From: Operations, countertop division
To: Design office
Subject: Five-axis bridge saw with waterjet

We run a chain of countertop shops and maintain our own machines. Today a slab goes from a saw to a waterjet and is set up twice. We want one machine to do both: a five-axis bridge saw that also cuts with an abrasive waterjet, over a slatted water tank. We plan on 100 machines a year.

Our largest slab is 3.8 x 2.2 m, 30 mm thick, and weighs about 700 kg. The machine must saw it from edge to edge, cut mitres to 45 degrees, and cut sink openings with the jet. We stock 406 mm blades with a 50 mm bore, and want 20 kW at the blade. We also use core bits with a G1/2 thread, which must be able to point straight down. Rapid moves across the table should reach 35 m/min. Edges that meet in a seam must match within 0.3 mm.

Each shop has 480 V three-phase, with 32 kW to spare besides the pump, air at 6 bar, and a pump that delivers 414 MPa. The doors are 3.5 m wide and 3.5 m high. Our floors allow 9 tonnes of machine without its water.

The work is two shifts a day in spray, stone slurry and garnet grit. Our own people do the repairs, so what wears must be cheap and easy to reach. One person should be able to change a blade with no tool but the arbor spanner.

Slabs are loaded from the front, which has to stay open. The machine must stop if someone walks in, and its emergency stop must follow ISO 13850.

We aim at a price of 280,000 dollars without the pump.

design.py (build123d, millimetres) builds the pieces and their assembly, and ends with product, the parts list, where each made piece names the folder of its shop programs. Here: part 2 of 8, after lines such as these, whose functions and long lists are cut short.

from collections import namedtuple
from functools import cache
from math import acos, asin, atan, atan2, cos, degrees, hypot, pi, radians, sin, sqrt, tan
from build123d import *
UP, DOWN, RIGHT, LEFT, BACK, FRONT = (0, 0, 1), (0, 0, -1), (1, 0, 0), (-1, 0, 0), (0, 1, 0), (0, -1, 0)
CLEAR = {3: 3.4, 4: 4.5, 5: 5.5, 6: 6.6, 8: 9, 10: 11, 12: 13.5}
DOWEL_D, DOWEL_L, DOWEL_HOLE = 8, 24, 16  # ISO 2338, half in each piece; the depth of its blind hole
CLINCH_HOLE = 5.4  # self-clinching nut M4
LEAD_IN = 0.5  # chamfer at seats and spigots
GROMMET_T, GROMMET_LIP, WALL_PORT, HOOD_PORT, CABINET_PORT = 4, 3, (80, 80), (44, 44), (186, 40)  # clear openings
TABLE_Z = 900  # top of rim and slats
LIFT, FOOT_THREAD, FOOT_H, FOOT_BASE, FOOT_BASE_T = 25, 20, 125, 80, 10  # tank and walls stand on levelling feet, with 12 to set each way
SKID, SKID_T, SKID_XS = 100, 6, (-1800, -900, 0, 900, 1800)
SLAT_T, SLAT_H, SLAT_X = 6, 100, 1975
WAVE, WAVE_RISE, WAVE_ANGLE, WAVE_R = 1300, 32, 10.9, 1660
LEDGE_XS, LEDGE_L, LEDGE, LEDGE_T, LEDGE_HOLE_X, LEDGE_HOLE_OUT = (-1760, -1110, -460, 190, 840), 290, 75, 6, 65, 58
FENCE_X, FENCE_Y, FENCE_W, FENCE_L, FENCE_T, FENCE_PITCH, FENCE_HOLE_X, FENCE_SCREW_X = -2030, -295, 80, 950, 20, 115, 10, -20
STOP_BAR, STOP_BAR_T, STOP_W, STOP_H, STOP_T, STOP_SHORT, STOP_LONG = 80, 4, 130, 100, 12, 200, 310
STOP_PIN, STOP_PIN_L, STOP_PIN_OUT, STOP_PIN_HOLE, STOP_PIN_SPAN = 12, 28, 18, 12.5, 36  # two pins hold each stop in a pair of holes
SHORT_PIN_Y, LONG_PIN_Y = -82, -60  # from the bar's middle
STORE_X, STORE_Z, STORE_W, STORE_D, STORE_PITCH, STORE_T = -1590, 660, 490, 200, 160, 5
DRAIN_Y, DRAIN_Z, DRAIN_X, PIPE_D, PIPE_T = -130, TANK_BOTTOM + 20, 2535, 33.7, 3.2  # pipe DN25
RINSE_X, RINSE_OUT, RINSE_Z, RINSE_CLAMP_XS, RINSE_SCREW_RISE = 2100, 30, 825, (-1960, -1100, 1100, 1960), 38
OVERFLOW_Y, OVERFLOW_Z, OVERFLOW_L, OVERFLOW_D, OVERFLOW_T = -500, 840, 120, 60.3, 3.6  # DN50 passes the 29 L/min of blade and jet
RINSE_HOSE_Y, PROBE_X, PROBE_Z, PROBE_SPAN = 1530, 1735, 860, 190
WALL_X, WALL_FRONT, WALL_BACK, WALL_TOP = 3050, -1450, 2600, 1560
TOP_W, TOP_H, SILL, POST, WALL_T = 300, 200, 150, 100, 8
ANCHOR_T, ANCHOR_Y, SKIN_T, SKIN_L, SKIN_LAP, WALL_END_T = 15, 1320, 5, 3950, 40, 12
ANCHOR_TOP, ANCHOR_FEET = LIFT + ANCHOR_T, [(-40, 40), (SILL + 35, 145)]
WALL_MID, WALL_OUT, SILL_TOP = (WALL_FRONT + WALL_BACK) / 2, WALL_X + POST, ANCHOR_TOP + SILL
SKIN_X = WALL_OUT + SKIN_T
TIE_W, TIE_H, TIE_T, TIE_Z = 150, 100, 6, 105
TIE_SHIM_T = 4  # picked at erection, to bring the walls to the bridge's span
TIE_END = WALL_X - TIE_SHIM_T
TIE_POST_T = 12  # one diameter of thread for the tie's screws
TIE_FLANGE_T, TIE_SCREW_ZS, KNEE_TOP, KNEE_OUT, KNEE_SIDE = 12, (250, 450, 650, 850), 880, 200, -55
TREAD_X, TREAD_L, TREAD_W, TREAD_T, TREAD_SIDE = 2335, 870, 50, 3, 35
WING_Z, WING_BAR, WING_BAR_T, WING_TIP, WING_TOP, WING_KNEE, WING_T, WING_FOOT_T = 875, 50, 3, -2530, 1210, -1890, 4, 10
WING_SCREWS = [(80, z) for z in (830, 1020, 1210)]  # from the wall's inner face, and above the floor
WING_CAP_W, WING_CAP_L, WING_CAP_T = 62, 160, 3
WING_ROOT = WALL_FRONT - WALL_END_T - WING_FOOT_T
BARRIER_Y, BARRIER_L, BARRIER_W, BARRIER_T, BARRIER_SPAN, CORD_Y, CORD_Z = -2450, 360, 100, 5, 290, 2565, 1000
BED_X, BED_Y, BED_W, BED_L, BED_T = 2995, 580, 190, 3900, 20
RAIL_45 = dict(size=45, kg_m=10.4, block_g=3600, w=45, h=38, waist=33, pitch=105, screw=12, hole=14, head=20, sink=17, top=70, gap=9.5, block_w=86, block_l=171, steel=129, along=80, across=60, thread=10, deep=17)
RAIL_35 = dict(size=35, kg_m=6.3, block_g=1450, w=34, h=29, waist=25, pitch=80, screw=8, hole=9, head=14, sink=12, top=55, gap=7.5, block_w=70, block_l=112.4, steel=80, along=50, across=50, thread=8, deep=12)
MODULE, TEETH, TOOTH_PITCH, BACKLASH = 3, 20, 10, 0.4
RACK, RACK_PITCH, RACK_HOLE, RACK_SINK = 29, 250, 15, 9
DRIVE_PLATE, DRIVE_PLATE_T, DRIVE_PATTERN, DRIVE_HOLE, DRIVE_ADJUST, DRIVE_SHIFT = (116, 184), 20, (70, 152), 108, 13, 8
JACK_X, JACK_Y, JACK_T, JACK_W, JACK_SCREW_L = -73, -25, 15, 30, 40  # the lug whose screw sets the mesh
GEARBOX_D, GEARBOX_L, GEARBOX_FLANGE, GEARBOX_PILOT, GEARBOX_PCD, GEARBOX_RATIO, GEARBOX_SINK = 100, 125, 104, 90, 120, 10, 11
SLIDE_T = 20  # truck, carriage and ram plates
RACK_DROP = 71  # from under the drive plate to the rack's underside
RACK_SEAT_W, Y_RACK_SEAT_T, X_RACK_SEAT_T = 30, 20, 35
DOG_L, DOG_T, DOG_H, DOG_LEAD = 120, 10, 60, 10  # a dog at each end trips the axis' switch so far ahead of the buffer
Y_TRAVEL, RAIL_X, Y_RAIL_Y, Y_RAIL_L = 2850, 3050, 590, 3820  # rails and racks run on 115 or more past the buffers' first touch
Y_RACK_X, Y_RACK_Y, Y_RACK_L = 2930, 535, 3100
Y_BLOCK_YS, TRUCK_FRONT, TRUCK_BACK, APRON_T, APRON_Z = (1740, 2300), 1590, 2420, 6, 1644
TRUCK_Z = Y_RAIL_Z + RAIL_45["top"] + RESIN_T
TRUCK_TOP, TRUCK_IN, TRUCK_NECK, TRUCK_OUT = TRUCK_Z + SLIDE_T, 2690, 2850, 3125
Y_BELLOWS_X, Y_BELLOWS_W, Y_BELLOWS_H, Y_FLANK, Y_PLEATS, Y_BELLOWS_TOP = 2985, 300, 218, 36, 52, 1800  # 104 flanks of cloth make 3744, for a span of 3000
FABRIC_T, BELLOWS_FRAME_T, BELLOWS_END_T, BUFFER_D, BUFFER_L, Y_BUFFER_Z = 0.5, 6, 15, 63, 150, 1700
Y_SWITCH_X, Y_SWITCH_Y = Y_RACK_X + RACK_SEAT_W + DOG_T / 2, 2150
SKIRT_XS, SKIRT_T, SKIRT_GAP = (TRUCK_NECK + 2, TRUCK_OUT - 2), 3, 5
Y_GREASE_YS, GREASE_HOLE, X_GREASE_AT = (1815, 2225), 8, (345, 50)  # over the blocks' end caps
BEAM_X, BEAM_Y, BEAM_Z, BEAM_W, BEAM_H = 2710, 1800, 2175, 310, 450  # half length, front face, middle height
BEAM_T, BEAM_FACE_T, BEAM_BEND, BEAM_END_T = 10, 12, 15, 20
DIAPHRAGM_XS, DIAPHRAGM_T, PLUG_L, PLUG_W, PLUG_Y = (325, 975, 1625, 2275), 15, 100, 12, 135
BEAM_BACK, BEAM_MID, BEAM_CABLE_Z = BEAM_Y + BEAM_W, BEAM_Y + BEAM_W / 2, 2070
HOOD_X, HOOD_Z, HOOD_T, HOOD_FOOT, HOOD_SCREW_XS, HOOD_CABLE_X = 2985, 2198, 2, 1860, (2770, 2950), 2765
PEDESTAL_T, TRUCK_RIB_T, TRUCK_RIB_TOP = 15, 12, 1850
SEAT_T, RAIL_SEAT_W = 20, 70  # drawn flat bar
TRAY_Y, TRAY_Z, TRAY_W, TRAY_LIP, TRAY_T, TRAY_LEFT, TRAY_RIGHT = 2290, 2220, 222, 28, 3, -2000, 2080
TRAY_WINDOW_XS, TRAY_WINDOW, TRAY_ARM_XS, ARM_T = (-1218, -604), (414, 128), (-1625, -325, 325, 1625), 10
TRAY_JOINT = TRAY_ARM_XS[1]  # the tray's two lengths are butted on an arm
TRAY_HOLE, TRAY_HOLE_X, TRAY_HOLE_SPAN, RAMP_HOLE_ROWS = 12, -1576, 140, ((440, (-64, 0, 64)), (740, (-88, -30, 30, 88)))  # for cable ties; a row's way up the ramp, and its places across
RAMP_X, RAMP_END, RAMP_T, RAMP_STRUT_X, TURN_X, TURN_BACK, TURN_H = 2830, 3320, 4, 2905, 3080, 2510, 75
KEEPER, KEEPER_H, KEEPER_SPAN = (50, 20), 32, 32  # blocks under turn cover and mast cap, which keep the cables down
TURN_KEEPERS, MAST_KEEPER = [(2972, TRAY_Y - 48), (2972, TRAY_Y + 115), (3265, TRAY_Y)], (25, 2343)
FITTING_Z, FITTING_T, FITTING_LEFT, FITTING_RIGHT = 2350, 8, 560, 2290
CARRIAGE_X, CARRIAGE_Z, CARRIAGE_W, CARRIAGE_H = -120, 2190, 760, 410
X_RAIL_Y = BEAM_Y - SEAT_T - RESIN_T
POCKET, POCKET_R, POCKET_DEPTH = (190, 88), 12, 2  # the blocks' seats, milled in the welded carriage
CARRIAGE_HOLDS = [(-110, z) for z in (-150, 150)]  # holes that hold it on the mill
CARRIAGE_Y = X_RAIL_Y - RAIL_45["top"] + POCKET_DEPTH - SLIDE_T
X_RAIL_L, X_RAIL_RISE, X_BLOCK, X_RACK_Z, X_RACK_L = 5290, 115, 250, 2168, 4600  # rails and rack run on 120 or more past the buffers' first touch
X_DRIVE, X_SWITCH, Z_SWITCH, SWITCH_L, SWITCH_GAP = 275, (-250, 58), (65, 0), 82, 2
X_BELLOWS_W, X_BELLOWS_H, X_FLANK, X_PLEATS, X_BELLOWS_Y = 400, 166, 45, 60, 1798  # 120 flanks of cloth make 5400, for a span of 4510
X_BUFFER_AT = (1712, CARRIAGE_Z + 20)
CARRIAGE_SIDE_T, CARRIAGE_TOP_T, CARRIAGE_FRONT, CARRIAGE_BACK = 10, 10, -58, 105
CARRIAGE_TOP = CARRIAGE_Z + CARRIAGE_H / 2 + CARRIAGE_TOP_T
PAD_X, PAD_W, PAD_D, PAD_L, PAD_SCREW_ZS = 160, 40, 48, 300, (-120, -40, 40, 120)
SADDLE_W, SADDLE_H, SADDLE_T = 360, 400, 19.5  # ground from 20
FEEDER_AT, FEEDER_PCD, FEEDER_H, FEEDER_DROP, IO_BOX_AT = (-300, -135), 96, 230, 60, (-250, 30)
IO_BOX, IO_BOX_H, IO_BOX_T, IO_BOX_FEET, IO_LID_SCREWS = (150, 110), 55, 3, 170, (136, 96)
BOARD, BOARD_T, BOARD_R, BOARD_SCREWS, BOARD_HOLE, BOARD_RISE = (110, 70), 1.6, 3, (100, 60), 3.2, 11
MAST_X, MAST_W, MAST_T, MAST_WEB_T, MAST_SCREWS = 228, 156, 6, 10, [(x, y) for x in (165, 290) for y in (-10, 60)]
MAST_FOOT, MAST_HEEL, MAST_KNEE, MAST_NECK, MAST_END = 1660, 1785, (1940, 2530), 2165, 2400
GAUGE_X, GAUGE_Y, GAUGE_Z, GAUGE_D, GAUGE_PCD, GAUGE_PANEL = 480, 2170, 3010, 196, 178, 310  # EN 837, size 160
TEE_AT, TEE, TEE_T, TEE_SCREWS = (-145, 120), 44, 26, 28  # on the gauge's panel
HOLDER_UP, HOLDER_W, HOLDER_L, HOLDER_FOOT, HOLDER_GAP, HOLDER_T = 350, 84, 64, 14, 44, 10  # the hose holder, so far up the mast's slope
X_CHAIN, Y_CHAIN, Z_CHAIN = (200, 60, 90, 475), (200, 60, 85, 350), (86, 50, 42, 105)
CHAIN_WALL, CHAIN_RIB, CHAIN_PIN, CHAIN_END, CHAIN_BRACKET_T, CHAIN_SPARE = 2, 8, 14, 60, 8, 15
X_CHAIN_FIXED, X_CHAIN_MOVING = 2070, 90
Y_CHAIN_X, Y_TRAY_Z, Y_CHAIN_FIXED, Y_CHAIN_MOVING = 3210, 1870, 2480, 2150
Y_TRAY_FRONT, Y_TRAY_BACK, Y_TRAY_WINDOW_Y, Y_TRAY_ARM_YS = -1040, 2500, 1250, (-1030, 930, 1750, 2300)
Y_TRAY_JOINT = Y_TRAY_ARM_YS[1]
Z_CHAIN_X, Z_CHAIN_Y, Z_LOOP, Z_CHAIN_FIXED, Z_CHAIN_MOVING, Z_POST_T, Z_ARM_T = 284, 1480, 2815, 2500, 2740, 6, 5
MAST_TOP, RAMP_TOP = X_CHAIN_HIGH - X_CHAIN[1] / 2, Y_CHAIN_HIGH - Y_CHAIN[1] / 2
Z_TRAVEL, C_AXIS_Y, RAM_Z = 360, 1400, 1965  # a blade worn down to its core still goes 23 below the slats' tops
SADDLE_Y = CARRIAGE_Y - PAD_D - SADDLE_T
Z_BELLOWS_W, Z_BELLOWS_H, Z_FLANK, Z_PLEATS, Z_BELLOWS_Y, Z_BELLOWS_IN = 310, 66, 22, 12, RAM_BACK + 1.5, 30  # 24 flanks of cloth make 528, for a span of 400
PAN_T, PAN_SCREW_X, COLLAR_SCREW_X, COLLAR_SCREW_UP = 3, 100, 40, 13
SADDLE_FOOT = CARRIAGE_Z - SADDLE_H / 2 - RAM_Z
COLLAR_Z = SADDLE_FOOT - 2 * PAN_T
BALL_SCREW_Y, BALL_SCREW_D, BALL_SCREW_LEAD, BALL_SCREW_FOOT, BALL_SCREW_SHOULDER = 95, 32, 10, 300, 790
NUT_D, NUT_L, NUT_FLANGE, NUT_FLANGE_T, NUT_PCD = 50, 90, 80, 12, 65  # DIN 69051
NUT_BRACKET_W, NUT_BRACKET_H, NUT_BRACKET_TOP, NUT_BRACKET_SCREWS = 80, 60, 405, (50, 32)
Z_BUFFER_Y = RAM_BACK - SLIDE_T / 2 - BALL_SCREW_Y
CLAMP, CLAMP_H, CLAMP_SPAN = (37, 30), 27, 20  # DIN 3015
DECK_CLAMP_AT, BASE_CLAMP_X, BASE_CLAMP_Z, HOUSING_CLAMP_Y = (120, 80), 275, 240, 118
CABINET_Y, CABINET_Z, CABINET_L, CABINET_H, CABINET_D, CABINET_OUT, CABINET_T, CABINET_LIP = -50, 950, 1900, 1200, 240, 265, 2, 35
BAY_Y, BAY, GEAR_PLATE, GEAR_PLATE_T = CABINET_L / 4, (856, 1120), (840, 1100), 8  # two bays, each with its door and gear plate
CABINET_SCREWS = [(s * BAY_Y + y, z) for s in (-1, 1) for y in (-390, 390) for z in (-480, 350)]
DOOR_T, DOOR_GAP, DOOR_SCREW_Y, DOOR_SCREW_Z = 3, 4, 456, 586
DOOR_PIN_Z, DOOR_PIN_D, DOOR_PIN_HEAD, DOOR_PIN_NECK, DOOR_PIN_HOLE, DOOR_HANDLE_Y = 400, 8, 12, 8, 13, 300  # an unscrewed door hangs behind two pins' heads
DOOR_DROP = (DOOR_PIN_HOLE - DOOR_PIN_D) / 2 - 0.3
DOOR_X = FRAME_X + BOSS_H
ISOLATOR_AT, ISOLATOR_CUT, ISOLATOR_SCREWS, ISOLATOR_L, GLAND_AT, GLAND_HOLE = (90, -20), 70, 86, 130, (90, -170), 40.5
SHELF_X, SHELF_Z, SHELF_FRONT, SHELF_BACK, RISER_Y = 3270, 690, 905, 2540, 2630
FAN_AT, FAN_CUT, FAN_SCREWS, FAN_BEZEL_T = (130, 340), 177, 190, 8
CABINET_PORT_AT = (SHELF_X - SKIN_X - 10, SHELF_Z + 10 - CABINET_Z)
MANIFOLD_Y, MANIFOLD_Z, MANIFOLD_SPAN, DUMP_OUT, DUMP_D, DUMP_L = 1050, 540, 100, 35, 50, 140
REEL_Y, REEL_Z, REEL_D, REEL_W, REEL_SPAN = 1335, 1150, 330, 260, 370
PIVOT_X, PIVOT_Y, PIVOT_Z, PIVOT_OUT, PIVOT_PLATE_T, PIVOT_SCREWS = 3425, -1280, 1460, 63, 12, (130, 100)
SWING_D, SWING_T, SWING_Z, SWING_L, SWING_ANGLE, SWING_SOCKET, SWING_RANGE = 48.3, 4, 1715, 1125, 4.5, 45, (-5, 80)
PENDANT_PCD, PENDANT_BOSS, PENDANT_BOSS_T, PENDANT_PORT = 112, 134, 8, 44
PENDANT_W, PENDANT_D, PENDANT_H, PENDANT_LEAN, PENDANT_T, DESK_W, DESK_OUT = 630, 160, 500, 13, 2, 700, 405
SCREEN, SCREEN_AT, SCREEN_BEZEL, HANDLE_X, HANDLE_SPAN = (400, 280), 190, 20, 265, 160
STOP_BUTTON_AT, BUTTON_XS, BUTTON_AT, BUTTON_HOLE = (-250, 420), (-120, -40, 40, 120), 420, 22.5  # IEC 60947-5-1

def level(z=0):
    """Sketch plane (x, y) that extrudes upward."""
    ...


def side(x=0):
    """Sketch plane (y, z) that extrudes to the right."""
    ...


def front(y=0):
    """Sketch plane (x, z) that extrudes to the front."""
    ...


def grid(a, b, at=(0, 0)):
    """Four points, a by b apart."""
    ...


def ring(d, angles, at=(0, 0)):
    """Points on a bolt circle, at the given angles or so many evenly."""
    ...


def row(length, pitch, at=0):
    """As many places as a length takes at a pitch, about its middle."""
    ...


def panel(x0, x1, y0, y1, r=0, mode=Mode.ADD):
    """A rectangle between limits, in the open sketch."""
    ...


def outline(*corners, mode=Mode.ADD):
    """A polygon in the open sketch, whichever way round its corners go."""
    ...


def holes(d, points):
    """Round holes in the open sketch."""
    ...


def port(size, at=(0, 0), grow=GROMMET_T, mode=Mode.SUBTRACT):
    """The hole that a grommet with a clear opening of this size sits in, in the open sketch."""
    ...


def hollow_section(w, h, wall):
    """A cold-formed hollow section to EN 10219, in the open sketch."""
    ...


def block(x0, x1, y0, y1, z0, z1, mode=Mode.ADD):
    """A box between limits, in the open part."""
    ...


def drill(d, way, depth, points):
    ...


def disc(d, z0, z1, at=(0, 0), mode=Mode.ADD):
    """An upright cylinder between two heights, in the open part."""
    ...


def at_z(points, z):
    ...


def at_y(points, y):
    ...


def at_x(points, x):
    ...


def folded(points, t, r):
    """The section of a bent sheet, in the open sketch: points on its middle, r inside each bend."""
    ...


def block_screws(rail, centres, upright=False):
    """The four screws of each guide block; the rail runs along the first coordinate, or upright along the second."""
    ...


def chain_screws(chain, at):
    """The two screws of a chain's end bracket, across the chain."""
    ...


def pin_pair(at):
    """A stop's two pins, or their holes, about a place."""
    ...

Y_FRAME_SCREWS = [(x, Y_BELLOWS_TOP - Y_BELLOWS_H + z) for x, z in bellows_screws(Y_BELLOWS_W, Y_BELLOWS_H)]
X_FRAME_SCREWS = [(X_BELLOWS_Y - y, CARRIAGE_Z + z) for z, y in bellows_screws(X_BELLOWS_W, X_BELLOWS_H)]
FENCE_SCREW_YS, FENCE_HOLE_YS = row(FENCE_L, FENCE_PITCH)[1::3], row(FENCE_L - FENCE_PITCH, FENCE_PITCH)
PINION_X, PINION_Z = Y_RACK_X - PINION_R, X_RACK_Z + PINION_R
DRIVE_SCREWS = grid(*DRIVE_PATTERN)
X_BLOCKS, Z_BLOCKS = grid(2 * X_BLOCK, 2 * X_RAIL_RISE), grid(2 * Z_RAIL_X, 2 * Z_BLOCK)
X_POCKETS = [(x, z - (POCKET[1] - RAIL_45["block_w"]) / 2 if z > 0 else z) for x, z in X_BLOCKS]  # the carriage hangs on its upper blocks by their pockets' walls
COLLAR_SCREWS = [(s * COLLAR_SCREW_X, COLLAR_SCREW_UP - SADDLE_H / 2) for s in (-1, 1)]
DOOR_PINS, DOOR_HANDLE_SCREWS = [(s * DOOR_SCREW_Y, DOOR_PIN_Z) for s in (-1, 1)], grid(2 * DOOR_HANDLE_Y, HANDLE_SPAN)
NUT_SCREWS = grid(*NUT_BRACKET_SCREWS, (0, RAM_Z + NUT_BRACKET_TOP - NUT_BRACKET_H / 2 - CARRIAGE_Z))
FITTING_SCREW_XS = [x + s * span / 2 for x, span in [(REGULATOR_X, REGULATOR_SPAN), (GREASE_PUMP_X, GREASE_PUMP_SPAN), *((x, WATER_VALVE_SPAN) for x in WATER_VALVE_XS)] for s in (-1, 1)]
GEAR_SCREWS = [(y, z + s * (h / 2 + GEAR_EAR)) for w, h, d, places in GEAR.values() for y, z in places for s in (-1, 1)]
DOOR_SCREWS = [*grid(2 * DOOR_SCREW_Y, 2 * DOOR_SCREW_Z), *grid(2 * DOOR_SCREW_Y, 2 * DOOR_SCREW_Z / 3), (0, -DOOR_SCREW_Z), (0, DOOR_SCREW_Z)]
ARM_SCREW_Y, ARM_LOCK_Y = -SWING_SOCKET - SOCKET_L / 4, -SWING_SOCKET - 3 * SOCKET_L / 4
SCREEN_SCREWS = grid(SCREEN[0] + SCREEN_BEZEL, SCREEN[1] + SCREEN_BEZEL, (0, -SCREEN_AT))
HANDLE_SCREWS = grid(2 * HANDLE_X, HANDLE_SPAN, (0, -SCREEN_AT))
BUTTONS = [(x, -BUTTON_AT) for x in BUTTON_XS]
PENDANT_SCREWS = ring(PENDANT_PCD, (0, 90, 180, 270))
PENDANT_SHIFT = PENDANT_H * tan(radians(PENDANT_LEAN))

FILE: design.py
def make_slat():
    slope = tan(radians(WAVE_ANGLE))
    peak = WAVE / 4 * slope
    half = [(WAVE / 2, -peak), (WAVE, peak), (WAVE + (peak + WAVE_RISE) / slope, -WAVE_RISE), (SLAT_X, -WAVE_RISE)]
    with BuildPart() as slat:
        with BuildSketch():
            folded([*((-x, y) for x, y in half[::-1]), (0, peak), *half], SLAT_T, WAVE_R)
        extrude(amount=-SLAT_H)
    return slat.part


def make_front_ledge():
    with BuildPart() as ledge:
        with BuildSketch(side()):
            outline((0, 0), (LEDGE, 0), (LEDGE, LEDGE_T), (LEDGE_T, LEDGE_T), (LEDGE_T, LEDGE), (0, LEDGE))
        extrude(amount=LEDGE_L / 2, both=True)
        drill(STOP_PIN_HOLE, BACK, LEDGE_T, [(x, 0, LEDGE_HOLE_OUT) for s in (-1, 1) for x in pin_pair(s * LEDGE_HOLE_X)])
    return ledge.part


def make_fence():
    with BuildPart() as fence:
        with BuildSketch():
            RectangleRounded(FENCE_W, FENCE_L, 6)
            holes(CLEAR[8], [(FENCE_SCREW_X, y) for y in FENCE_SCREW_YS])
            holes(STOP_PIN_HOLE, [(FENCE_HOLE_X, y) for at in FENCE_HOLE_YS for y in pin_pair(at)])
        extrude(amount=FENCE_T)
    return fence.part


def make_stop_bar(length=STOP_SHORT, pin_y=SHORT_PIN_Y):
    with BuildPart() as bar:
        with BuildSketch(front()):
            hollow_section(STOP_BAR, STOP_BAR, STOP_BAR_T)
        extrude(amount=length / 2, both=True)
        drill(STOP_PIN, UP, STOP_BAR_T, [(x, pin_y, -STOP_BAR / 2) for x in pin_pair(0)])
    return bar.part


def make_long_stop_bar():
    return make_stop_bar(STOP_LONG, LONG_PIN_Y)


def make_stop_pin():
    """Welded inside the bar, before the pads close it."""
    with BuildPart() as pin:
        disc(STOP_PIN, 0, STOP_PIN_L)
    return pin.part


def make_stop_pad():
    with BuildPart() as pad:
        with BuildSketch(front()):
            panel(-STOP_W / 2, STOP_W / 2, -STOP_BAR / 2, STOP_H - STOP_BAR / 2, 6)
            holes(STOP_T, [(0, 0)])  # vents the bar
        extrude(amount=STOP_T / 2, both=True)
    return pad.part


def make_stop_store():
    with BuildPart() as store:
        with BuildSketch(side()):
            folded([(-STORE_T / 2, TABLE_Z - 25 - STORE_Z), (-STORE_T / 2, -STORE_T / 2), (-STORE_D, -STORE_T / 2), (-STORE_D, 40)], STORE_T, STORE_T)
        extrude(amount=STORE_W / 2, both=True)
    return store.part


def make_overflow_pipe():
    """Keeps the water up to the slats, 675 deep over the wear plates, and takes the shop's drain hose."""
    with BuildPart() as pipe:
        with BuildSketch(side()):
            Circle(OVERFLOW_D / 2)
            Circle(OVERFLOW_D / 2 - OVERFLOW_T, mode=Mode.SUBTRACT)
        extrude(amount=OVERFLOW_L)
    return pipe.part


def make_rinse_pipe():
    """Takes flush water along the rear rim to the tank's left end."""
    with BuildPart() as pipe:
        with BuildSketch(side()):
            Circle(PIPE_D / 2)
            Circle(PIPE_D / 2 - PIPE_T, mode=Mode.SUBTRACT)
        extrude(amount=RINSE_X, both=True)
    return pipe.part


# ---------------------------------------------------------------- walls

def make_wall_top():
    with BuildPart() as tube:
        with BuildSketch(front()):
            hollow_section(TOP_W, TOP_H, WALL_T)
        extrude(amount=(WALL_BACK - WALL_FRONT) / 2, both=True)
    return tube.part


def make_wall_sill():
    with BuildPart() as tube:
        with BuildSketch(front()):
            hollow_section(SILL, SILL, WALL_T)
        extrude(amount=(WALL_BACK - WALL_FRONT) / 2, both=True)
    return tube.part


def make_wall_post(wall=WALL_T):
    with BuildPart() as post:
        with BuildSketch():
            hollow_section(POST, POST, wall)
        extrude(amount=WALL_TOP - TOP_H - SILL_TOP)
    return post.part


def make_tie_post():
    with BuildPart() as post:
        add(make_wall_post(TIE_POST_T))
        drill(12, RIGHT, TIE_POST_T, [(-POST / 2, 0, z - SILL_TOP) for z in TIE_SCREW_ZS])
    return post.part


def make_wall_skin(cabinet=False):
    with BuildPart() as skin:
        with BuildSketch(side()):
            panel(-SKIN_L / 2, SKIN_L / 2, 0, WALL_TOP - TOP_H + SKIN_LAP - SILL_TOP)
            if cabinet:
                holes(CLEAR[8], [(CABINET_Y + y - WALL_MID, CABINET_Z + z - SILL_TOP) for y, z in CABINET_SCREWS])
                holes(CLEAR[8], [(REEL_Y - WALL_MID + s * REEL_SPAN / 2, REEL_Z - SILL_TOP) for s in (-1, 1)])
                holes(CLEAR[8], [(MANIFOLD_Y - WALL_MID + s * MANIFOLD_SPAN / 2, MANIFOLD_Z - SILL_TOP) for s in (-1, 1)])
                port(WALL_PORT, (RINSE_HOSE_Y - WALL_MID, MANIFOLD_Z - SILL_TOP))
        extrude(amount=SKIN_T / 2, both=True)
    return skin.part


def make_cabinet_skin():
    return make_wall_skin(cabinet=True)


def make_wall_end():
    inner, under = POST - TOP_W, WALL_TOP - TOP_H
    with BuildPart() as end:
        with BuildSketch(front()):
            outline((0, ANCHOR_TOP), (SILL, ANCHOR_TOP), (SILL, SILL_TOP), (POST + 10, SILL_TOP + SILL), (POST + 10, WALL_TOP), (inner, WALL_TOP), (inner, under), (0, under - TOP_W))
            holes(10, WING_SCREWS)
            holes(WALL_END_T, [(SILL / 2, ANCHOR_TOP + SILL / 2), (POST - TOP_W / 2, WALL_TOP - TOP_H / 2)])  # vent the tubes
        extrude(amount=WALL_END_T / 2, both=True)
    return end.part


def make_anchor_plate():
    with BuildPart() as plate:
        with BuildSketch():
            outline((SILL + 65, 0), (-200, 0), (-200, 110), (-20, 290), (SILL + 65, 290))
            holes(FOOT_THREAD, ANCHOR_FEET)
            with Locations((-95, 110)):
                SlotOverall(130, 44, rotation=45, mode=Mode.SUBTRACT)  # floor anchor M20, grouted
        extrude(amount=ANCHOR_T / 2, both=True)
    return plate.part


def make_rail_bed():
    with BuildPart() as bed:
        with BuildSketch():
            Rectangle(BED_W, BED_L)
            holes(RAIL_45["screw"], [(RAIL_X - BED_X, y - BED_Y) for y in row(Y_RAIL_L, RAIL_45["pitch"], Y_RAIL_Y)])
        extrude(amount=BED_T / 2, both=True)
    return bed.part


def make_y_rack_seat():
    with BuildPart() as seat:
        with BuildSketch():
            Rectangle(RACK_SEAT_W, Y_RACK_L)
            holes(8, [(0, y) for y in row(Y_RACK_L, RACK_PITCH)])
        extrude(amount=Y_RACK_SEAT_T)
    return seat.part


def make_limit_dog():
    with BuildPart() as dog:
        with BuildSketch(front()):
            panel(-DOG_T / 2, DOG_T / 2, 0, DOG_H)
        extrude(amount=DOG_L / 2, both=True)
    return dog.part


def make_bellows_end():
    """Carries a buffer: the bridge at full speed presses that 39 in, with 12 kN, which gives 150 MPa at the weld."""
    with BuildPart() as end:
        with BuildSketch(front()):
            panel(-Y_BELLOWS_W / 2, Y_BELLOWS_W / 2, 0, Y_BELLOWS_TOP - WALL_TOP)
            holes(CLEAR[5], [(x, z - WALL_TOP) for x, z in Y_FRAME_SCREWS])
            holes(10, [(0, Y_BUFFER_Z - WALL_TOP)])
        extrude(amount=BELLOWS_END_T / 2, both=True)
    return end.part


def make_floor_tie():
    with BuildPart() as tie:
        with BuildSketch(side()):
            hollow_section(TIE_W, TIE_H, TIE_T)
        extrude(amount=TIE_END - TIE_FLANGE_T, both=True)
        drill(8, UP, TIE_T, [(0, 0, -TIE_H / 2)])  # vent
    return tie.part


def make_tie_flange(t=TIE_FLANGE_T):
    with BuildPart() as flange:
        with BuildSketch(side()):
            panel(-TIE_W / 2 - 10, TIE_W / 2 + 10, ANCHOR_TOP + 3, KNEE_TOP + 20, 8)
            holes(CLEAR[12], [(0, z) for z in TIE_SCREW_ZS])
        extrude(amount=t / 2, both=True)
    return flange.part


def make_tie_shim():
    return make_tie_flange(TIE_SHIM_T)


def make_tie_knee():
    high = KNEE_TOP - TIE_Z - TIE_H / 2
    with BuildPart() as knee:
        with BuildSketch(front()):
            outline((0, 0), (-KNEE_OUT, 0), (-KNEE_OUT, 30), (-30, high), (0, high))
        extrude(amount=ARM_T / 2, both=True)
    return knee.part


def make_tread_strip():
    with BuildPart() as strip:
        with BuildSketch():
            RectangleRounded(TREAD_L, TREAD_W, 3)
        extrude(amount=TREAD_T)
    return strip.part


def make_wing_foot():
    with BuildPart() as foot:
        with BuildSketch(front()):
            panel(0, POST + 6, WING_SCREWS[0][1] - 30, WING_TOP + 30, 8)
            holes(CLEAR[10], WING_SCREWS)
        extrude(amount=WING_FOOT_T / 2, both=True)
    return foot.part


def make_wing_bar():
    with BuildPart() as bar:
        with BuildSketch(front()):
            hollow_section(WING_BAR, WING_BAR, WING_BAR_T)
        extrude(amount=WING_ROOT - WING_TIP)
    return bar.part


def make_wing_plate():
    tip, knee, top = BARRIER_Y + BARRIER_W / 2 - WING_ROOT, WING_KNEE - WING_ROOT, WING_TOP - WING_Z
    with BuildPart() as wing:
        with BuildSketch(side()):
            outline((0, -10), (0, top), (knee, top), (tip, WING_BAR / 2), (tip, -10))
        extrude(amount=WING_T / 2, both=True)
    return wing.part


def make_wing_cap():
    """Lies on the wing bar's tip, and closes it."""
    t = WING_CAP_T
    with BuildPart() as cap:
        with BuildSketch(side()):
            folded([(WING_CAP_L, t / 2), (-1.5 * t, t / 2), (-1.5 * t, -WING_BAR)], t, t)
        extrude(amount=WING_CAP_W / 2, both=True)
    return cap.part


def make_barrier_arm():
    with BuildPart() as arm:
        with BuildSketch(side()):
            hollow_section(BARRIER_W, WING_BAR, BARRIER_T)
        extrude(amount=BARRIER_L / 2, both=True)
        drill(5, DOWN, BARRIER_T, [(s * BARRIER_SPAN / 2, 0, WING_BAR / 2) for s in (-1, 1)])
    return arm.part


def tray_section(width=TRAY_W):
    """A cable tray whose floor's top lies at the origin."""
    half = (width - TRAY_T) / 2
    folded([(-half, TRAY_LIP), (-half, -TRAY_T / 2), (half, -TRAY_T / 2), (half, TRAY_LIP)], TRAY_T, TRAY_T)


def make_y_tray():
    with BuildPart() as tray:
        with BuildSketch(front()):
            tray_section()
        extrude(amount=Y_TRAY_BACK - Y_TRAY_JOINT)
        with BuildSketch():
            with Locations((0, Y_TRAY_WINDOW_Y - Y_TRAY_BACK)):
                RectangleRounded(*TRAY_WINDOW[::-1], 15)
        extrude(amount=-TRAY_T, mode=Mode.SUBTRACT)
        drill(CLEAR[6], DOWN, TRAY_T, [(x, Y_CHAIN_FIXED - CHAIN_END / 2 - Y_TRAY_BACK, 0) for x in chain_screws(Y_CHAIN, 0)])
    return tray.part


def make_front_tray():
    """The Y chain lies down in it, over the cabinet, as the bridge comes forward."""
    with BuildPart() as tray:
        with BuildSketch(front()):
            tray_section()
        extrude(amount=Y_TRAY_JOINT - Y_TRAY_FRONT)
    return tray.part


def make_y_tray_arm():
    out, top = Y_CHAIN_X + TRAY_W / 2 - 10 - WALL_OUT, Y_TRAY_Z - TRAY_T - WALL_TOP
    with BuildPart() as arm:
        with BuildSketch(front()):
            outline((0, -140), (30, -140), (out, top - 50), (out, top), (0, top))
        extrude(amount=ARM_T / 2, both=True)
    return arm.part


def make_cable_shelf():
    half = SHELF_X - SKIN_X
    with BuildPart() as shelf:
        with BuildSketch(front()):
            tray_section(2 * half)
        extrude(amount=SHELF_BACK - SHELF_FRONT)
        with BuildSketch():
            with Locations((0, MANIFOLD_Y + 20 - SHELF_BACK)):
                RectangleRounded(2 * half - 50, 120, 10)  # the hoses come up here
        extrude(amount=-TRAY_T, mode=Mode.SUBTRACT)
    return shelf.part


# ---------------------------------------------------------------- cabinet and pendant

def make_cabinet_shell():
    """Its origin is the middle of its back."""
    high, deep, t = (CABINET_H - CABINET_T) / 2, CABINET_D - CABINET_T / 2, CABINET_T
    with BuildPart() as shell:
        with BuildSketch(front()):
            folded([(deep, high - CABINET_LIP), (deep, high), (t / 2, high), (t / 2, -high), (deep, -high), (deep, CABINET_LIP - high)], t, t)
        extrude(amount=CABINET_L / 2 - t, both=True)
        drill(CLEAR[8], RIGHT, t, [(0, y, z) for y, z in CABINET_SCREWS])
    return shell.part


def make_cabinet_end(mains=False):
    with BuildPart() as end:
        with BuildSketch(front()):
            panel(0, CABINET_OUT, -CABINET_H / 2, CABINET_H / 2, CABINET_T)
            port(CABINET_PORT, CABINET_PORT_AT)
            for at, cut, screws in [(FAN_AT, FAN_CUT, FAN_SCREWS), *([(ISOLATOR_AT, ISOLATOR_CUT, ISOLATOR_SCREWS)] if mains else [])]:
                with Locations(at):
                    RectangleRounded(cut, cut, CABINET_T, mode=Mode.SUBTRACT)
                holes(CLEAR[4], grid(screws, screws, at))
            if mains:
                holes(GLAND_HOLE, [GLAND_AT])
        extrude(amount=CABINET_T / 2, both=True)
    return end.part


def make_mains_end():
    return make_cabinet_end(mains=True)


def make_cabinet_frame():
    """Lies on the shell's lips, and gives each door a seat all round."""
    with BuildPart() as frame:
        with BuildSketch(side()):
            Rectangle(CABINET_L - 2 * CABINET_T, CABINET_H - 4 * CABINET_T)
            with Locations((-BAY_Y, 0), (BAY_Y, 0)):
                RectangleRounded(*BAY, 5, mode=Mode.SUBTRACT)
        extrude(amount=CABINET_T)
    return frame.part


def make_gear_plate(bay=-BAY_Y):
    with BuildPart() as plate:
        with BuildSketch(side()):
            RectangleRounded(*GEAR_PLATE, 10)
            for d, screws in ((CLEAR[8], CABINET_SCREWS), (5, GEAR_SCREWS)):
                holes(d, [(y - bay, z) for y, z in screws if y * bay > 0])
        extrude(amount=GEAR_PLATE_T)
    return plate.part


def make_power_plate():
    return make_gear_plate(BAY_Y)


def make_cabinet_door():
    """A screwed-on pan whose edges are turned outward as drip rails."""
    high, out, t = (CABINET_H - DOOR_T) / 2, CABINET_OUT - DOOR_X, DOOR_T
    with BuildPart() as door:
        with BuildSketch(front()):
            folded([(out, high), (t / 2, high), (t / 2, -high), (out, -high)], t, t)
        extrude(amount=BAY_Y - DOOR_GAP, both=True)
        drill(CLEAR[5], RIGHT, t, at_x(DOOR_SCREWS + DOOR_HANDLE_SCREWS, 0))
        drill(DOOR_PIN_HOLE, RIGHT, t, [(0, y, z - DOOR_DROP) for y, z in DOOR_PINS])
    return door.part


def make_pendant_stub():
    with BuildPart() as stub:
        with BuildSketch(side()):
            hollow_section(POST, POST, SKID_T)
        extrude(amount=PIVOT_X - PIVOT_OUT - PIVOT_PLATE_T - WALL_OUT)
    return stub.part


def make_pivot_plate():
    with BuildPart() as plate:
        with BuildSketch(side()):
            RectangleRounded(PIVOT_SCREWS[0] + 30, PIVOT_SCREWS[1] + 40, 10)
            holes(10, grid(*PIVOT_SCREWS))
            holes(20, [(0, 0)])  # vents the stub
        extrude(amount=-PIVOT_PLATE_T)
    return plate.part


def make_swing_arm():
    with BuildPart() as arm:
        with BuildSketch(front(-SWING_SOCKET)):
            Circle(SWING_D / 2)
            Circle(SWING_D / 2 - SWING_T, mode=Mode.SUBTRACT)
        extrude(amount=SWING_L - 2 * SWING_SOCKET)
        drill(8.5, DOWN, SWING_T + 1, [(0, y, SWING_D / 2) for y in (ARM_LOCK_Y, -SWING_L - ARM_LOCK_Y)])  # for the sockets' locking screws
    return arm.part


def make_pendant_back():
    """Top and back; the pendant's origin is the middle of its top."""
    t, back = PENDANT_T, PENDANT_D / 2
    with BuildPart() as shell:
        with BuildSketch(side()):
            folded([(-back, -t / 2), (back, -t / 2), (back - PENDANT_SHIFT, -PENDANT_H + t / 4)], t, t)
        extrude(amount=PENDANT_W / 2 - t, both=True)
        drill(PENDANT_PORT, DOWN, t, [(0, 0, 0)])
        drill(CLEAR[5], DOWN, t, at_z(PENDANT_SCREWS, 0))
    return shell.part


def make_pendant_boss():
    """Lies under the pendant's top, and takes the screws that it hangs by."""
    with BuildPart() as boss:
        with BuildSketch():
            Circle(PENDANT_BOSS / 2)
            holes(PENDANT_PORT, [(0, 0)])
            holes(5, PENDANT_SCREWS)
        extrude(amount=-PENDANT_BOSS_T)
    return boss.part


def make_pendant_side():
    back = PENDANT_D / 2 + PENDANT_T
    with BuildPart() as cheek:
        with BuildSketch(side()):
            outline((-PENDANT_D / 2, 0), (back, 0), (back - PENDANT_SHIFT, -PENDANT_H), (-PENDANT_D / 2 - PENDANT_SHIFT, -PENDANT_H))
        extrude(amount=PENDANT_T / 2, both=True)
    return cheek.part


def make_pendant_face():
    """Drawn upright, from the middle of its upper edge."""
    with BuildPart() as face:
        with BuildSketch(front()):
            panel(-PENDANT_W / 2, PENDANT_W / 2, 1 - hypot(PENDANT_H, PENDANT_SHIFT), 0)
            with Locations((0, -SCREEN_AT)):
                RectangleRounded(SCREEN[0] + 2, SCREEN[1] + 2, 2, mode=Mode.SUBTRACT)
            holes(CLINCH_HOLE, SCREEN_SCREWS)
            holes(CLEAR[5], HANDLE_SCREWS)
            holes(BUTTON_HOLE, [*BUTTONS, (STOP_BUTTON_AT[0], -STOP_BUTTON_AT[1])])
        extrude(amount=PENDANT_T)
    return face.part


def make_pendant_desk():
    z = -TRAY_T / 2
    with BuildPart() as desk:
        with BuildSketch(side()):
            folded([(PENDANT_D / 2 - PENDANT_SHIFT + 8, z), (-DESK_OUT, z), (-DESK_OUT, -30)], TRAY_T, TRAY_T)
        extrude(amount=DESK_W / 2, both=True)
    return desk.part

# ---------------------------------------------------------------- bridge

def make_beam_shell():
    """Top, back and bottom of half the beam; its origin is the middle of the beam's front face."""
    high, back = (BEAM_H - BEAM_T) / 2, BEAM_W - BEAM_T / 2
    with BuildPart() as shell:
        with BuildSketch(side()):
            folded([(BEAM_FACE_T, high), (back, high), (back, -high), (BEAM_FACE_T, -high)], BEAM_T, BEAM_BEND)
        extrude(amount=BEAM_X)
        with BuildSketch():
            with Locations(*[(x, PLUG_Y) for x in DIAPHRAGM_XS]):
                SlotOverall(PLUG_L, PLUG_W, rotation=90)  # slot welds into the diaphragms
        extrude(amount=BEAM_H, both=True, mode=Mode.SUBTRACT)
    return shell.part


def make_beam_face():
    with BuildPart() as face:
        with BuildSketch(front(BEAM_FACE_T)):
            Rectangle(BEAM_X, BEAM_H)
        extrude(amount=BEAM_FACE_T)
    return face.part


def make_diaphragm():
    high, back, cut = BEAM_H / 2 - BEAM_T, BEAM_W - BEAM_T, 2 * BEAM_BEND
    with BuildPart() as plate:
        with BuildSketch(side()):
            outline((BEAM_FACE_T, -high), (back - cut, -high), (back, cut - high), (back, high - cut), (back - cut, high), (BEAM_FACE_T, high))
            with Locations((BEAM_W / 2, 0)):
                SlotOverall(300, 130, rotation=90, mode=Mode.SUBTRACT)  # cable way
        extrude(amount=DIAPHRAGM_T / 2, both=True)
    return plate.part


def make_beam_end():
    """Closes the beam, stands on the truck, and carries the X bellows and buffer."""
    nose, foot, top = X_BELLOWS_Y - X_BELLOWS_H - 5 - BEAM_Y, TRUCK_TOP - BEAM_Z, BEAM_H / 2
    with BuildPart() as end:
        with BuildSketch(side()):
            outline((0, foot), (BEAM_W, foot), (BEAM_W, top), (nose, top), (nose, 30 - top), (0, -top - 90))
            holes(60, [(BEAM_W / 2, BEAM_CABLE_Z - BEAM_Z)])
            holes(CLEAR[5], [(y - BEAM_Y, z - BEAM_Z) for y, z in X_FRAME_SCREWS])
            holes(10, [(X_BUFFER_AT[0] - BEAM_Y, X_BUFFER_AT[1] - BEAM_Z)])
        extrude(amount=BEAM_END_T / 2, both=True)
    return end.part


def make_seat(width, t, length, screw, pitch):
    with BuildPart() as seat:
        with BuildSketch(side()):
            panel(-t, 0, -width / 2, width / 2)
        extrude(amount=length / 2, both=True)
        drill(screw, BACK, SEAT_T, [(x, -t, 0) for x in row(length, pitch)])
    return seat.part


def make_rail_seat():
    return make_seat(RAIL_SEAT_W, SEAT_T, X_RAIL_L, RAIL_45["screw"], RAIL_45["pitch"])


def make_rack_seat():
    return make_seat(RACK_SEAT_W, X_RACK_SEAT_T, X_RACK_L, 8, RACK_PITCH)


def make_truck_plate():
    """Its origin is the pinion's axis."""
    inner, neck, outer = (x - PINION_X for x in (TRUCK_IN, TRUCK_NECK, TRUCK_OUT))
    nose, tail, waist = TRUCK_FRONT + APRON_T - BEAM_MID, TRUCK_BACK - APRON_T - BEAM_MID, BEAM_W / 2 + 20
    with BuildPart() as truck:
        with BuildSketch():
            outline((outer, nose), (outer, tail), (neck, tail), (neck, waist + 160), (inner, waist), (inner, -waist), (neck, -waist - 120), (neck, nose))
            holes(DRIVE_HOLE, [(0, 0)])
            holes(10, DRIVE_SCREWS)
            holes(CLEAR[10], block_screws(RAIL_45, [(RAIL_X - PINION_X, y - BEAM_MID) for y in Y_BLOCK_YS], True))
            holes(12, [(Y_SWITCH_X - PINION_X, Y_SWITCH_Y - BEAM_MID)])
            holes(GREASE_HOLE, [(RAIL_X - PINION_X, y - BEAM_MID) for y in Y_GREASE_YS])
        extrude(amount=SLIDE_T / 2, both=True)
    return truck.part


def make_truck_apron():
    with BuildPart() as apron:
        with BuildSketch(front()):
            panel(-Y_BELLOWS_W / 2, Y_BELLOWS_W / 2, 0, Y_BELLOWS_TOP - APRON_Z, 4)
            holes(CLEAR[5], [(x, z - APRON_Z) for x, z in Y_FRAME_SCREWS])
        extrude(amount=APRON_T / 2, both=True)
    return apron.part


def make_truck_skirt():
    """Keeps fingers and slurry from the rail, rack and pinion under the truck."""
    with BuildPart() as skirt:
        with BuildSketch(side()):
            panel(TRUCK_FRONT + APRON_T - BEAM_MID, TRUCK_BACK - APRON_T - BEAM_MID, WALL_TOP + SKIRT_GAP - TRUCK_Z, 0)
        extrude(amount=SKIRT_T / 2, both=True)
    return skirt.part


def make_pedestal():
    wide, high = HOOD_X - BEAM_X - BEAM_END_T, HOOD_Z - TRUCK_TOP
    with BuildPart() as cheek:
        with BuildSketch(front()):
            panel(-wide, 0, 0, high)
        extrude(amount=PEDESTAL_T / 2, both=True)
        drill(5, DOWN, 12, [(x - HOOD_X, 0, high) for x in HOOD_SCREW_XS])
    return cheek.part


def make_truck_rib():
    nose, tail, top = TRUCK_FRONT + APRON_T - BEAM_MID, TRUCK_BACK - APRON_T - BEAM_MID, TRUCK_RIB_TOP - TRUCK_TOP
    with BuildPart() as rib:
        with BuildSketch(side()):
            outline((nose, 0), (tail, 0), (tail, 50), (BEAM_W / 2 + 20, top), (-BEAM_W / 2 - 20, top), (nose, 50))
        extrude(amount=TRUCK_RIB_T / 2, both=True)
    return rib.part


def make_motor_hood():
    out = TRUCK_RIB_T - HOOD_T / 2
    with BuildPart() as hood:
        with BuildSketch(front()):
            folded([(BEAM_X + BEAM_END_T + 2 - HOOD_X, HOOD_T / 2), (out, HOOD_T / 2), (out, HOOD_FOOT - HOOD_Z)], HOOD_T, HOOD_T)
        extrude(amount=BEAM_W / 2 + 3, both=True)
        drill(CLEAR[5], UP, HOOD_T, [(x - HOOD_X, s * (BEAM_W - PEDESTAL_T) / 2, 0) for x in HOOD_SCREW_XS for s in (-1, 1)])
        drill(HOOD_PORT[0] + 2 * GROMMET_T, UP, HOOD_T, [(HOOD_CABLE_X - HOOD_X, 0, 0)])
    return hood.part


def make_drive_plate():
    """Carries a gearbox; a jack screw moves it in its wide holes, to set the pinion's mesh."""
    with BuildPart() as plate:
        with BuildSketch():
            RectangleRounded(*DRIVE_PLATE, 10)
            holes(GEARBOX_PILOT, [(0, 0)])
            holes(DRIVE_ADJUST, DRIVE_SCREWS)
            holes(CLEAR[8], ring(GEARBOX_PCD, 4))
        extrude(amount=DRIVE_PLATE_T)
        drill(15, UP, GEARBOX_SINK, at_z(ring(GEARBOX_PCD, 4), 0))
        chamfer(plate.faces().sort_by(Axis.Z)[-1].edges().filter_by(GeomType.CIRCLE).sort_by(SortBy.RADIUS)[-1], LEAD_IN)
    return plate.part


def make_jack_lug():
    with BuildPart() as lug:
        with BuildSketch(side()):
            panel(-JACK_W / 2, JACK_W / 2, 0, DRIVE_PLATE_T)
            holes(8, [(0, DRIVE_PLATE_T / 2)])
        extrude(amount=-JACK_T)
    return lug.part


def make_window_tray():
    with BuildPart() as tray:
        with BuildSketch(side(TRAY_LEFT)):
            tray_section()
        extrude(amount=TRAY_JOINT - TRAY_LEFT)
        with BuildSketch():
            with Locations(*[(x, 0) for x in TRAY_WINDOW_XS]):
                RectangleRounded(*TRAY_WINDOW, 15)
        extrude(amount=-TRAY_T, mode=Mode.SUBTRACT)
        drill(TRAY_HOLE, DOWN, TRAY_T, [(TRAY_HOLE_X, s * TRAY_HOLE_SPAN / 2, 0) for s in (-1, 1)])
    return tray.part


def make_x_tray():
    with BuildPart() as tray:
        with BuildSketch(side(TRAY_JOINT)):
            tray_section()
        extrude(amount=TRAY_RIGHT - TRAY_JOINT)
        drill(CLEAR[6], DOWN, TRAY_T, [(X_CHAIN_FIXED - CHAIN_END / 2, y, 0) for y in chain_screws(X_CHAIN, 0)])
    return tray.part


def make_tray_arm():
    out, near = TRAY_Y + TRAY_W / 2 - 10 - BEAM_BACK, TRAY_Y - TRAY_W / 2 - 4 - BEAM_BACK
    with BuildPart() as arm:
        with BuildSketch(side()):
            outline((0, -150), (30, -150), (out, -30), (out, 0), (near, 0), (near, 40), (20, 60), (0, 60))
        extrude(amount=ARM_T / 2, both=True)
    return arm.part


RAMP_LINE = [(TRAY_RIGHT, TRAY_Z), (TRAY_RIGHT + 60, TRAY_Z), (RAMP_X, RAMP_TOP), (RAMP_END, RAMP_TOP)]


def make_ramp_floor():
    """Leads the cables from the Y chain's moving end down to the X tray; its origin is its lower end."""
    near, half = Y_CHAIN_MOVING - CHAIN_END - 5 - TRAY_Y, TRAY_W / 2
    foot, top = (Vector(x - TRAY_RIGHT, 0, z - TRAY_Z - RAMP_T / 2) for x, z in RAMP_LINE[1:3])
    slope = (top - foot).normalized()
    out = slope.cross(Vector(BACK))
    with BuildPart() as ramp:
        with BuildSketch(front()):
            folded([(x - TRAY_RIGHT, z - TRAY_Z - RAMP_T / 2) for x, z in RAMP_LINE], RAMP_T, 5)
        extrude(amount=TURN_BACK - TRAY_Y, both=True)
        block(-1, TURN_X - TRAY_RIGHT, half, 300, -10, 400, Mode.SUBTRACT)
        block(-1, TURN_X - TRAY_RIGHT, -300, -half, -10, 400, Mode.SUBTRACT)
        block(-1, RAMP_END, -300, near, -10, 400, Mode.SUBTRACT)
        drill(CLEAR[6], DOWN, RAMP_T, [(x - TRAY_RIGHT, Y_CHAIN_MOVING - CHAIN_END / 2 - TRAY_Y, RAMP_TOP - TRAY_Z) for x in chain_screws(Y_CHAIN, Y_CHAIN_X)])
        drill(TRAY_HOLE, -out, 2 * RAMP_T, [foot + slope * way + out * RAMP_T + Vector(0, y, 0) for way, ys in RAMP_HOLE_ROWS for y in ys])
    return ramp.part


def make_ramp_side():
    line = [(x - TRAY_RIGHT, z - TRAY_Z) for x, z in [*RAMP_LINE[:3], (TURN_X - 10, RAMP_TOP)]]
    with BuildPart() as cheek:
        with BuildSketch(front()):
            outline(*((x, z - 25) for x, z in line), *((x, z + TRAY_LIP) for x, z in line[::-1]))
        extrude(amount=RAMP_T / 2, both=True)
    return cheek.part


def make_ramp_strut():
    top, near = RAMP_TOP - RAMP_T - HOOD_Z, TRAY_Y - TRAY_W / 2 + 10 - BEAM_BACK
    with BuildPart() as strut:
        with BuildSketch(side()):
            outline((0, -240), (30, -240), (near + TRAY_W - 20, top - 50), (near + TRAY_W - 20, top), (near, top), (near, top - 60), (0, -30))
        extrude(amount=ARM_T / 2, both=True)
    return strut.part


def make_turn_cover():
    """Covers the cables where they leave the Y chain; its origin is the ramp's outer edge."""
    x, z = -HOOD_T / 2 - 2, TURN_H
    with BuildPart() as cover:
        with BuildSketch(front()):
            folded([(x, 0), (x, z), (TURN_X - RAMP_END, z)], HOOD_T, HOOD_T)
        extrude(amount=TURN_BACK - Y_CHAIN_MOVING + 20)
        with BuildSketch(level(z)):
            panel(RAMP_X + 30 - RAMP_END, TURN_X + 1 - RAMP_END, TRAY_Y - 80 - TURN_BACK, TRAY_Y + 130 - TURN_BACK)
        extrude(amount=HOOD_T / 2, both=True)
        drill(CLEAR[5], UP, HOOD_T, [(u - RAMP_END, v - TURN_BACK, z - HOOD_T / 2) for at in TURN_KEEPERS for u, v in ring(KEEPER_SPAN, (0, 180), at)])
    return cover.part


def make_fitting_rail():
    with BuildPart() as rail:
        with BuildSketch(front(FITTING_T)):
            panel(0, FITTING_RIGHT - FITTING_LEFT, -20, 20)
            holes(6, [(x - FITTING_LEFT, 0) for x in FITTING_SCREW_XS])
        extrude(amount=FITTING_T)
    return rail.part


# ---------------------------------------------------------------- carriage

def make_carriage_base():
    at = (X_DRIVE, PINION_Z - CARRIAGE_Z)
    with BuildPart() as base:
        with BuildSketch(front(SLIDE_T)):
            Rectangle(CARRIAGE_W - 2 * CARRIAGE_SIDE_T, CARRIAGE_H)
            holes(CLEAR[10], block_screws(RAIL_45, X_BLOCKS))
            holes(DRIVE_HOLE, [at])
            holes(10, grid(*DRIVE_PATTERN[::-1], at))
            holes(12, [X_SWITCH])
            holes(CLEAR[8], CARRIAGE_HOLDS)
        extrude(amount=SLIDE_T)
        with BuildSketch(front(SLIDE_T)):
            with Locations(*X_POCKETS):
                RectangleRounded(*POCKET, POCKET_R)
        extrude(amount=POCKET_DEPTH, mode=Mode.SUBTRACT)
    return base.part


def make_carriage_side():
    high, notch, rack = CARRIAGE_H / 2, X_RAIL_Y - RAIL_45["h"] - 4 - CARRIAGE_Y, X_RACK_Z - CARRIAGE_Z
    with BuildPart() as cheek:
        with BuildSketch(side()):
            panel(CARRIAGE_FRONT, CARRIAGE_BACK, -high, high)
            panel(notch, CARRIAGE_BACK + 20, 40 - high, high - 40, 8, Mode.SUBTRACT)  # clears rails and dogs
            panel(RACK_DROP - RACK - 4, CARRIAGE_BACK, rack - RACK - 3, rack + MODULE + 5, 4, Mode.SUBTRACT)  # and the rack
            holes(CLEAR[5], [(y - CARRIAGE_Y, z - CARRIAGE_Z) for y, z in X_FRAME_SCREWS])
        extrude(amount=CARRIAGE_SIDE_T / 2, both=True)
    return cheek.part


def make_carriage_top():
    half, lobe = CARRIAGE_W / 2, Z_CHAIN_Y + Z_CHAIN[3] - Z_CHAIN[1] / 2 - 20 - CARRIAGE_Y
    with BuildPart() as top:
        with BuildSketch():
            panel(-half, half, CARRIAGE_FRONT, CARRIAGE_BACK)
            panel(Z_CHAIN_X - 55, Z_CHAIN_X + 55, lobe, 0, 8)
            panel(FEEDER_AT[0] - 62, FEEDER_AT[0] + 62, FEEDER_AT[1] - 62, 0, 30)
            holes(30, [FEEDER_AT])
            holes(6, ring(FEEDER_PCD, (0, 180), FEEDER_AT))
            holes(5, ring(IO_BOX_FEET, (0, 180), IO_BOX_AT))
            holes(8, MAST_SCREWS)
            holes(6, ring(CLAMP_SPAN, (0, 180), DECK_CLAMP_AT))
            holes(CARRIAGE_TOP_T, [X_GREASE_AT])
        extrude(amount=CARRIAGE_TOP_T)
    return top.part


def make_saddle_pad():
    with BuildPart() as pad:
        with BuildSketch():
            panel(-PAD_W / 2, PAD_W / 2, -PAD_D, 0)
        extrude(amount=PAD_L / 2, both=True)
        drill(12, BACK, 26, [(0, -PAD_D, z) for z in PAD_SCREW_ZS])
        drill(DOWEL_D, BACK, DOWEL_HOLE, [(0, -PAD_D, 0)])
    return pad.part


def make_saddle():
    with BuildPart() as saddle:
        with BuildSketch(front(SADDLE_T)):
            RectangleRounded(SADDLE_W, SADDLE_H, 10)
            holes(CLEAR[12], [(s * PAD_X, z) for s in (-1, 1) for z in PAD_SCREW_ZS])
            holes(DOWEL_D, [(s * PAD_X, 0) for s in (-1, 1)])
            holes(CLEAR[8], block_screws(RAIL_35, Z_BLOCKS, True))
            holes(CLEAR[10], NUT_SCREWS)
            holes(12, [Z_SWITCH])
            holes(5, COLLAR_SCREWS)
        extrude(amount=SADDLE_T)
    return saddle.part


def make_bellows_collar():
    """Hangs on the saddle's back, and holds the Z bellows round the rails; its origin is the ram's."""
    t, half = PAN_T, Z_BELLOWS_W / 2
    back, inner = SADDLE_Y + SADDLE_T + t / 2 - C_AXIS_Y, half - Z_BELLOWS_IN
    with BuildPart() as collar:
        with BuildSketch(side()):
            folded([(Z_BELLOWS_Y, COLLAR_Z + t / 2), (back, COLLAR_Z + t / 2), (back, SADDLE_FOOT + COLLAR_SCREW_UP + 10)], t, t)
        extrude(amount=half, both=True)
        with BuildSketch(level(COLLAR_Z)):
            panel(-inner, inner, 0, Z_BELLOWS_Y + Z_BELLOWS_H - Z_BELLOWS_IN, 4)
        extrude(amount=t, mode=Mode.SUBTRACT)
        drill(CLEAR[5], BACK, t, [(x, back - t / 2, SADDLE_FOOT + COLLAR_SCREW_UP) for x, _ in COLLAR_SCREWS])
    return collar.part


def make_nut_bracket():
    """Reaches from the saddle through the ram; its origin is the screw's axis on its top."""
    back = SADDLE_Y - C_AXIS_Y - BALL_SCREW_Y
    with BuildPart() as bracket:
        with BuildSketch():
            panel(-NUT_BRACKET_W / 2, NUT_BRACKET_W / 2, -NUT_FLANGE / 2, back)
            holes(NUT_D, [(0, 0)])
        extrude(amount=-NUT_BRACKET_H)
        chamfer(bracket.edges().filter_by(GeomType.CIRCLE).sort_by(Axis.Z)[-1], LEAD_IN)
        drill(8, DOWN, 18, [(x, y, 0) for x, y in ring(NUT_PCD, 4)])
        drill(10, FRONT, 22, [(x, back, z) for x, z in grid(*NUT_BRACKET_SCREWS, (0, -NUT_BRACKET_H / 2))])
        for way, z in ((DOWN, 0), (UP, -NUT_BRACKET_H)):
            drill(6, way, 12, [(0, Z_BUFFER_Y, z)])
    return bracket.part


MAST_LINE = [(MAST_FOOT, CARRIAGE_TOP), (MAST_HEEL, CARRIAGE_TOP), MAST_KNEE, (MAST_NECK, MAST_TOP - MAST_T), (MAST_END, MAST_TOP - MAST_T)]
MAST_SLOPE = Vector(0, MAST_NECK - MAST_KNEE[0], MAST_TOP - MAST_T - MAST_KNEE[1]).normalized()
MAST_OUT = Vector(RIGHT).cross(MAST_SLOPE)
HOLDER_PLANE = Plane(Vector(MAST_W / 2, MAST_KNEE[0] - CARRIAGE_Y, MAST_KNEE[1] + MAST_T / 2 - CARRIAGE_TOP) + MAST_SLOPE * HOLDER_UP + MAST_OUT * MAST_T / 2, x_dir=RIGHT, z_dir=MAST_OUT)
HOLDER_SCREWS = [(-HOLDER_FOOT / 2 - 1, s * (HOLDER_L / 2 - 10)) for s in (-1, 1)]


def make_mast_floor():
    """Leads the cables from the X chain's moving end down to the carriage; its origin is on the carriage's top."""
    with BuildPart() as mast:
        with BuildSketch(side()):
            folded([(y - CARRIAGE_Y, z - CARRIAGE_TOP + MAST_T / 2) for y, z in MAST_LINE], MAST_T, 8)
        extrude(amount=MAST_W / 2, both=True)
        drill(CLEAR[8], UP, MAST_T, [(x - MAST_X, y, 0) for x, y in MAST_SCREWS])
        drill(5, -MAST_OUT, MAST_T, [HOLDER_PLANE.from_local_coords(p) for p in HOLDER_SCREWS])
        drill(CLEAR[6], DOWN, MAST_T, [(X_CHAIN_MOVING - CHAIN_END / 2 - CARRIAGE_X - MAST_X, y - CARRIAGE_Y, MAST_TOP - CARRIAGE_TOP) for y in chain_screws(X_CHAIN, TRAY_Y)])
    return mast.part


def make_mast_web():
    (foot, _), (heel, _), (knee, knee_z), (neck, _), (end, _) = ((y - CARRIAGE_Y, z - CARRIAGE_TOP) for y, z in MAST_LINE)
    top = MAST_TOP - CARRIAGE_TOP
    with BuildPart() as web:
        with BuildSketch(side()):
            outline((foot, 0), (heel + 10, 0), (heel + 30, 15), (knee + 50, 15), (neck + 60, top - 100), (end, top - 40), (end, top), (neck - 45, top), (knee - 35, knee_z + 35), (heel - 20, 45), (foot, 20))
        extrude(amount=MAST_WEB_T / 2, both=True)
    return web.part


def make_mast_cap():
    """Covers the cables where they leave the X chain; its origin is the mast's rear edge."""
    y, z = -HOOD_T / 2 - 2, TURN_H
    with BuildPart() as cap:
        with BuildSketch(side()):
            folded([(y, 0), (y, z), (MAST_NECK - MAST_END, z)], HOOD_T, HOOD_T)
        extrude(amount=MAST_W / 2, both=True)
        drill(CLEAR[5], UP, HOOD_T, [(u, v - MAST_END, z - HOOD_T / 2) for u, v in ring(KEEPER_SPAN, (90, 270), MAST_KEEPER)])
    return cap.part


def make_gauge_panel():
    """Its origin is the gauge's middle, on its front."""
    left, top, t = MAST_X + MAST_W / 2 - GAUGE_X, MAST_TOP - GAUGE_Z, TRAY_T
    with BuildPart() as plate:
        with BuildSketch(side(left)):
            folded([(t / 2, -GAUGE_D / 2 - 40), (t / 2, top - t / 2), (75, top - t / 2)], t, t)
        extrude(amount=GAUGE_PANEL)
        drill(GAUGE_D - 36, BACK, t, [(0, 0, 0)])
        drill(CLEAR[5], BACK, t, at_y(ring(GAUGE_PCD, 3) + ring(TEE_SCREWS * sqrt(2), (135, 315), TEE_AT), 0))
    return plate.part


def make_z_chain_post():
    high = Z_CHAIN_FIXED + CHAIN_END - CARRIAGE_TOP
    with BuildPart() as post:
        with BuildSketch(front()):
            panel(-Z_CHAIN[0] / 2, Z_CHAIN[0] / 2, 0, high)
            holes(CLEAR[6], [(x, high - CHAIN_END / 2) for x in chain_screws(Z_CHAIN, 0)])
        extrude(amount=Z_POST_T)
    return post.part


def make_io_board():
    """Switches the jet's two valves and the feeder's gate on the safety relay's 24 V, and passes on the home and reed switches."""
    with BuildPart() as board:
        with BuildSketch():
            RectangleRounded(*BOARD, BOARD_R)
            holes(BOARD_HOLE, grid(*BOARD_SCREWS))
        extrude(amount=BOARD_T)
    return board.part
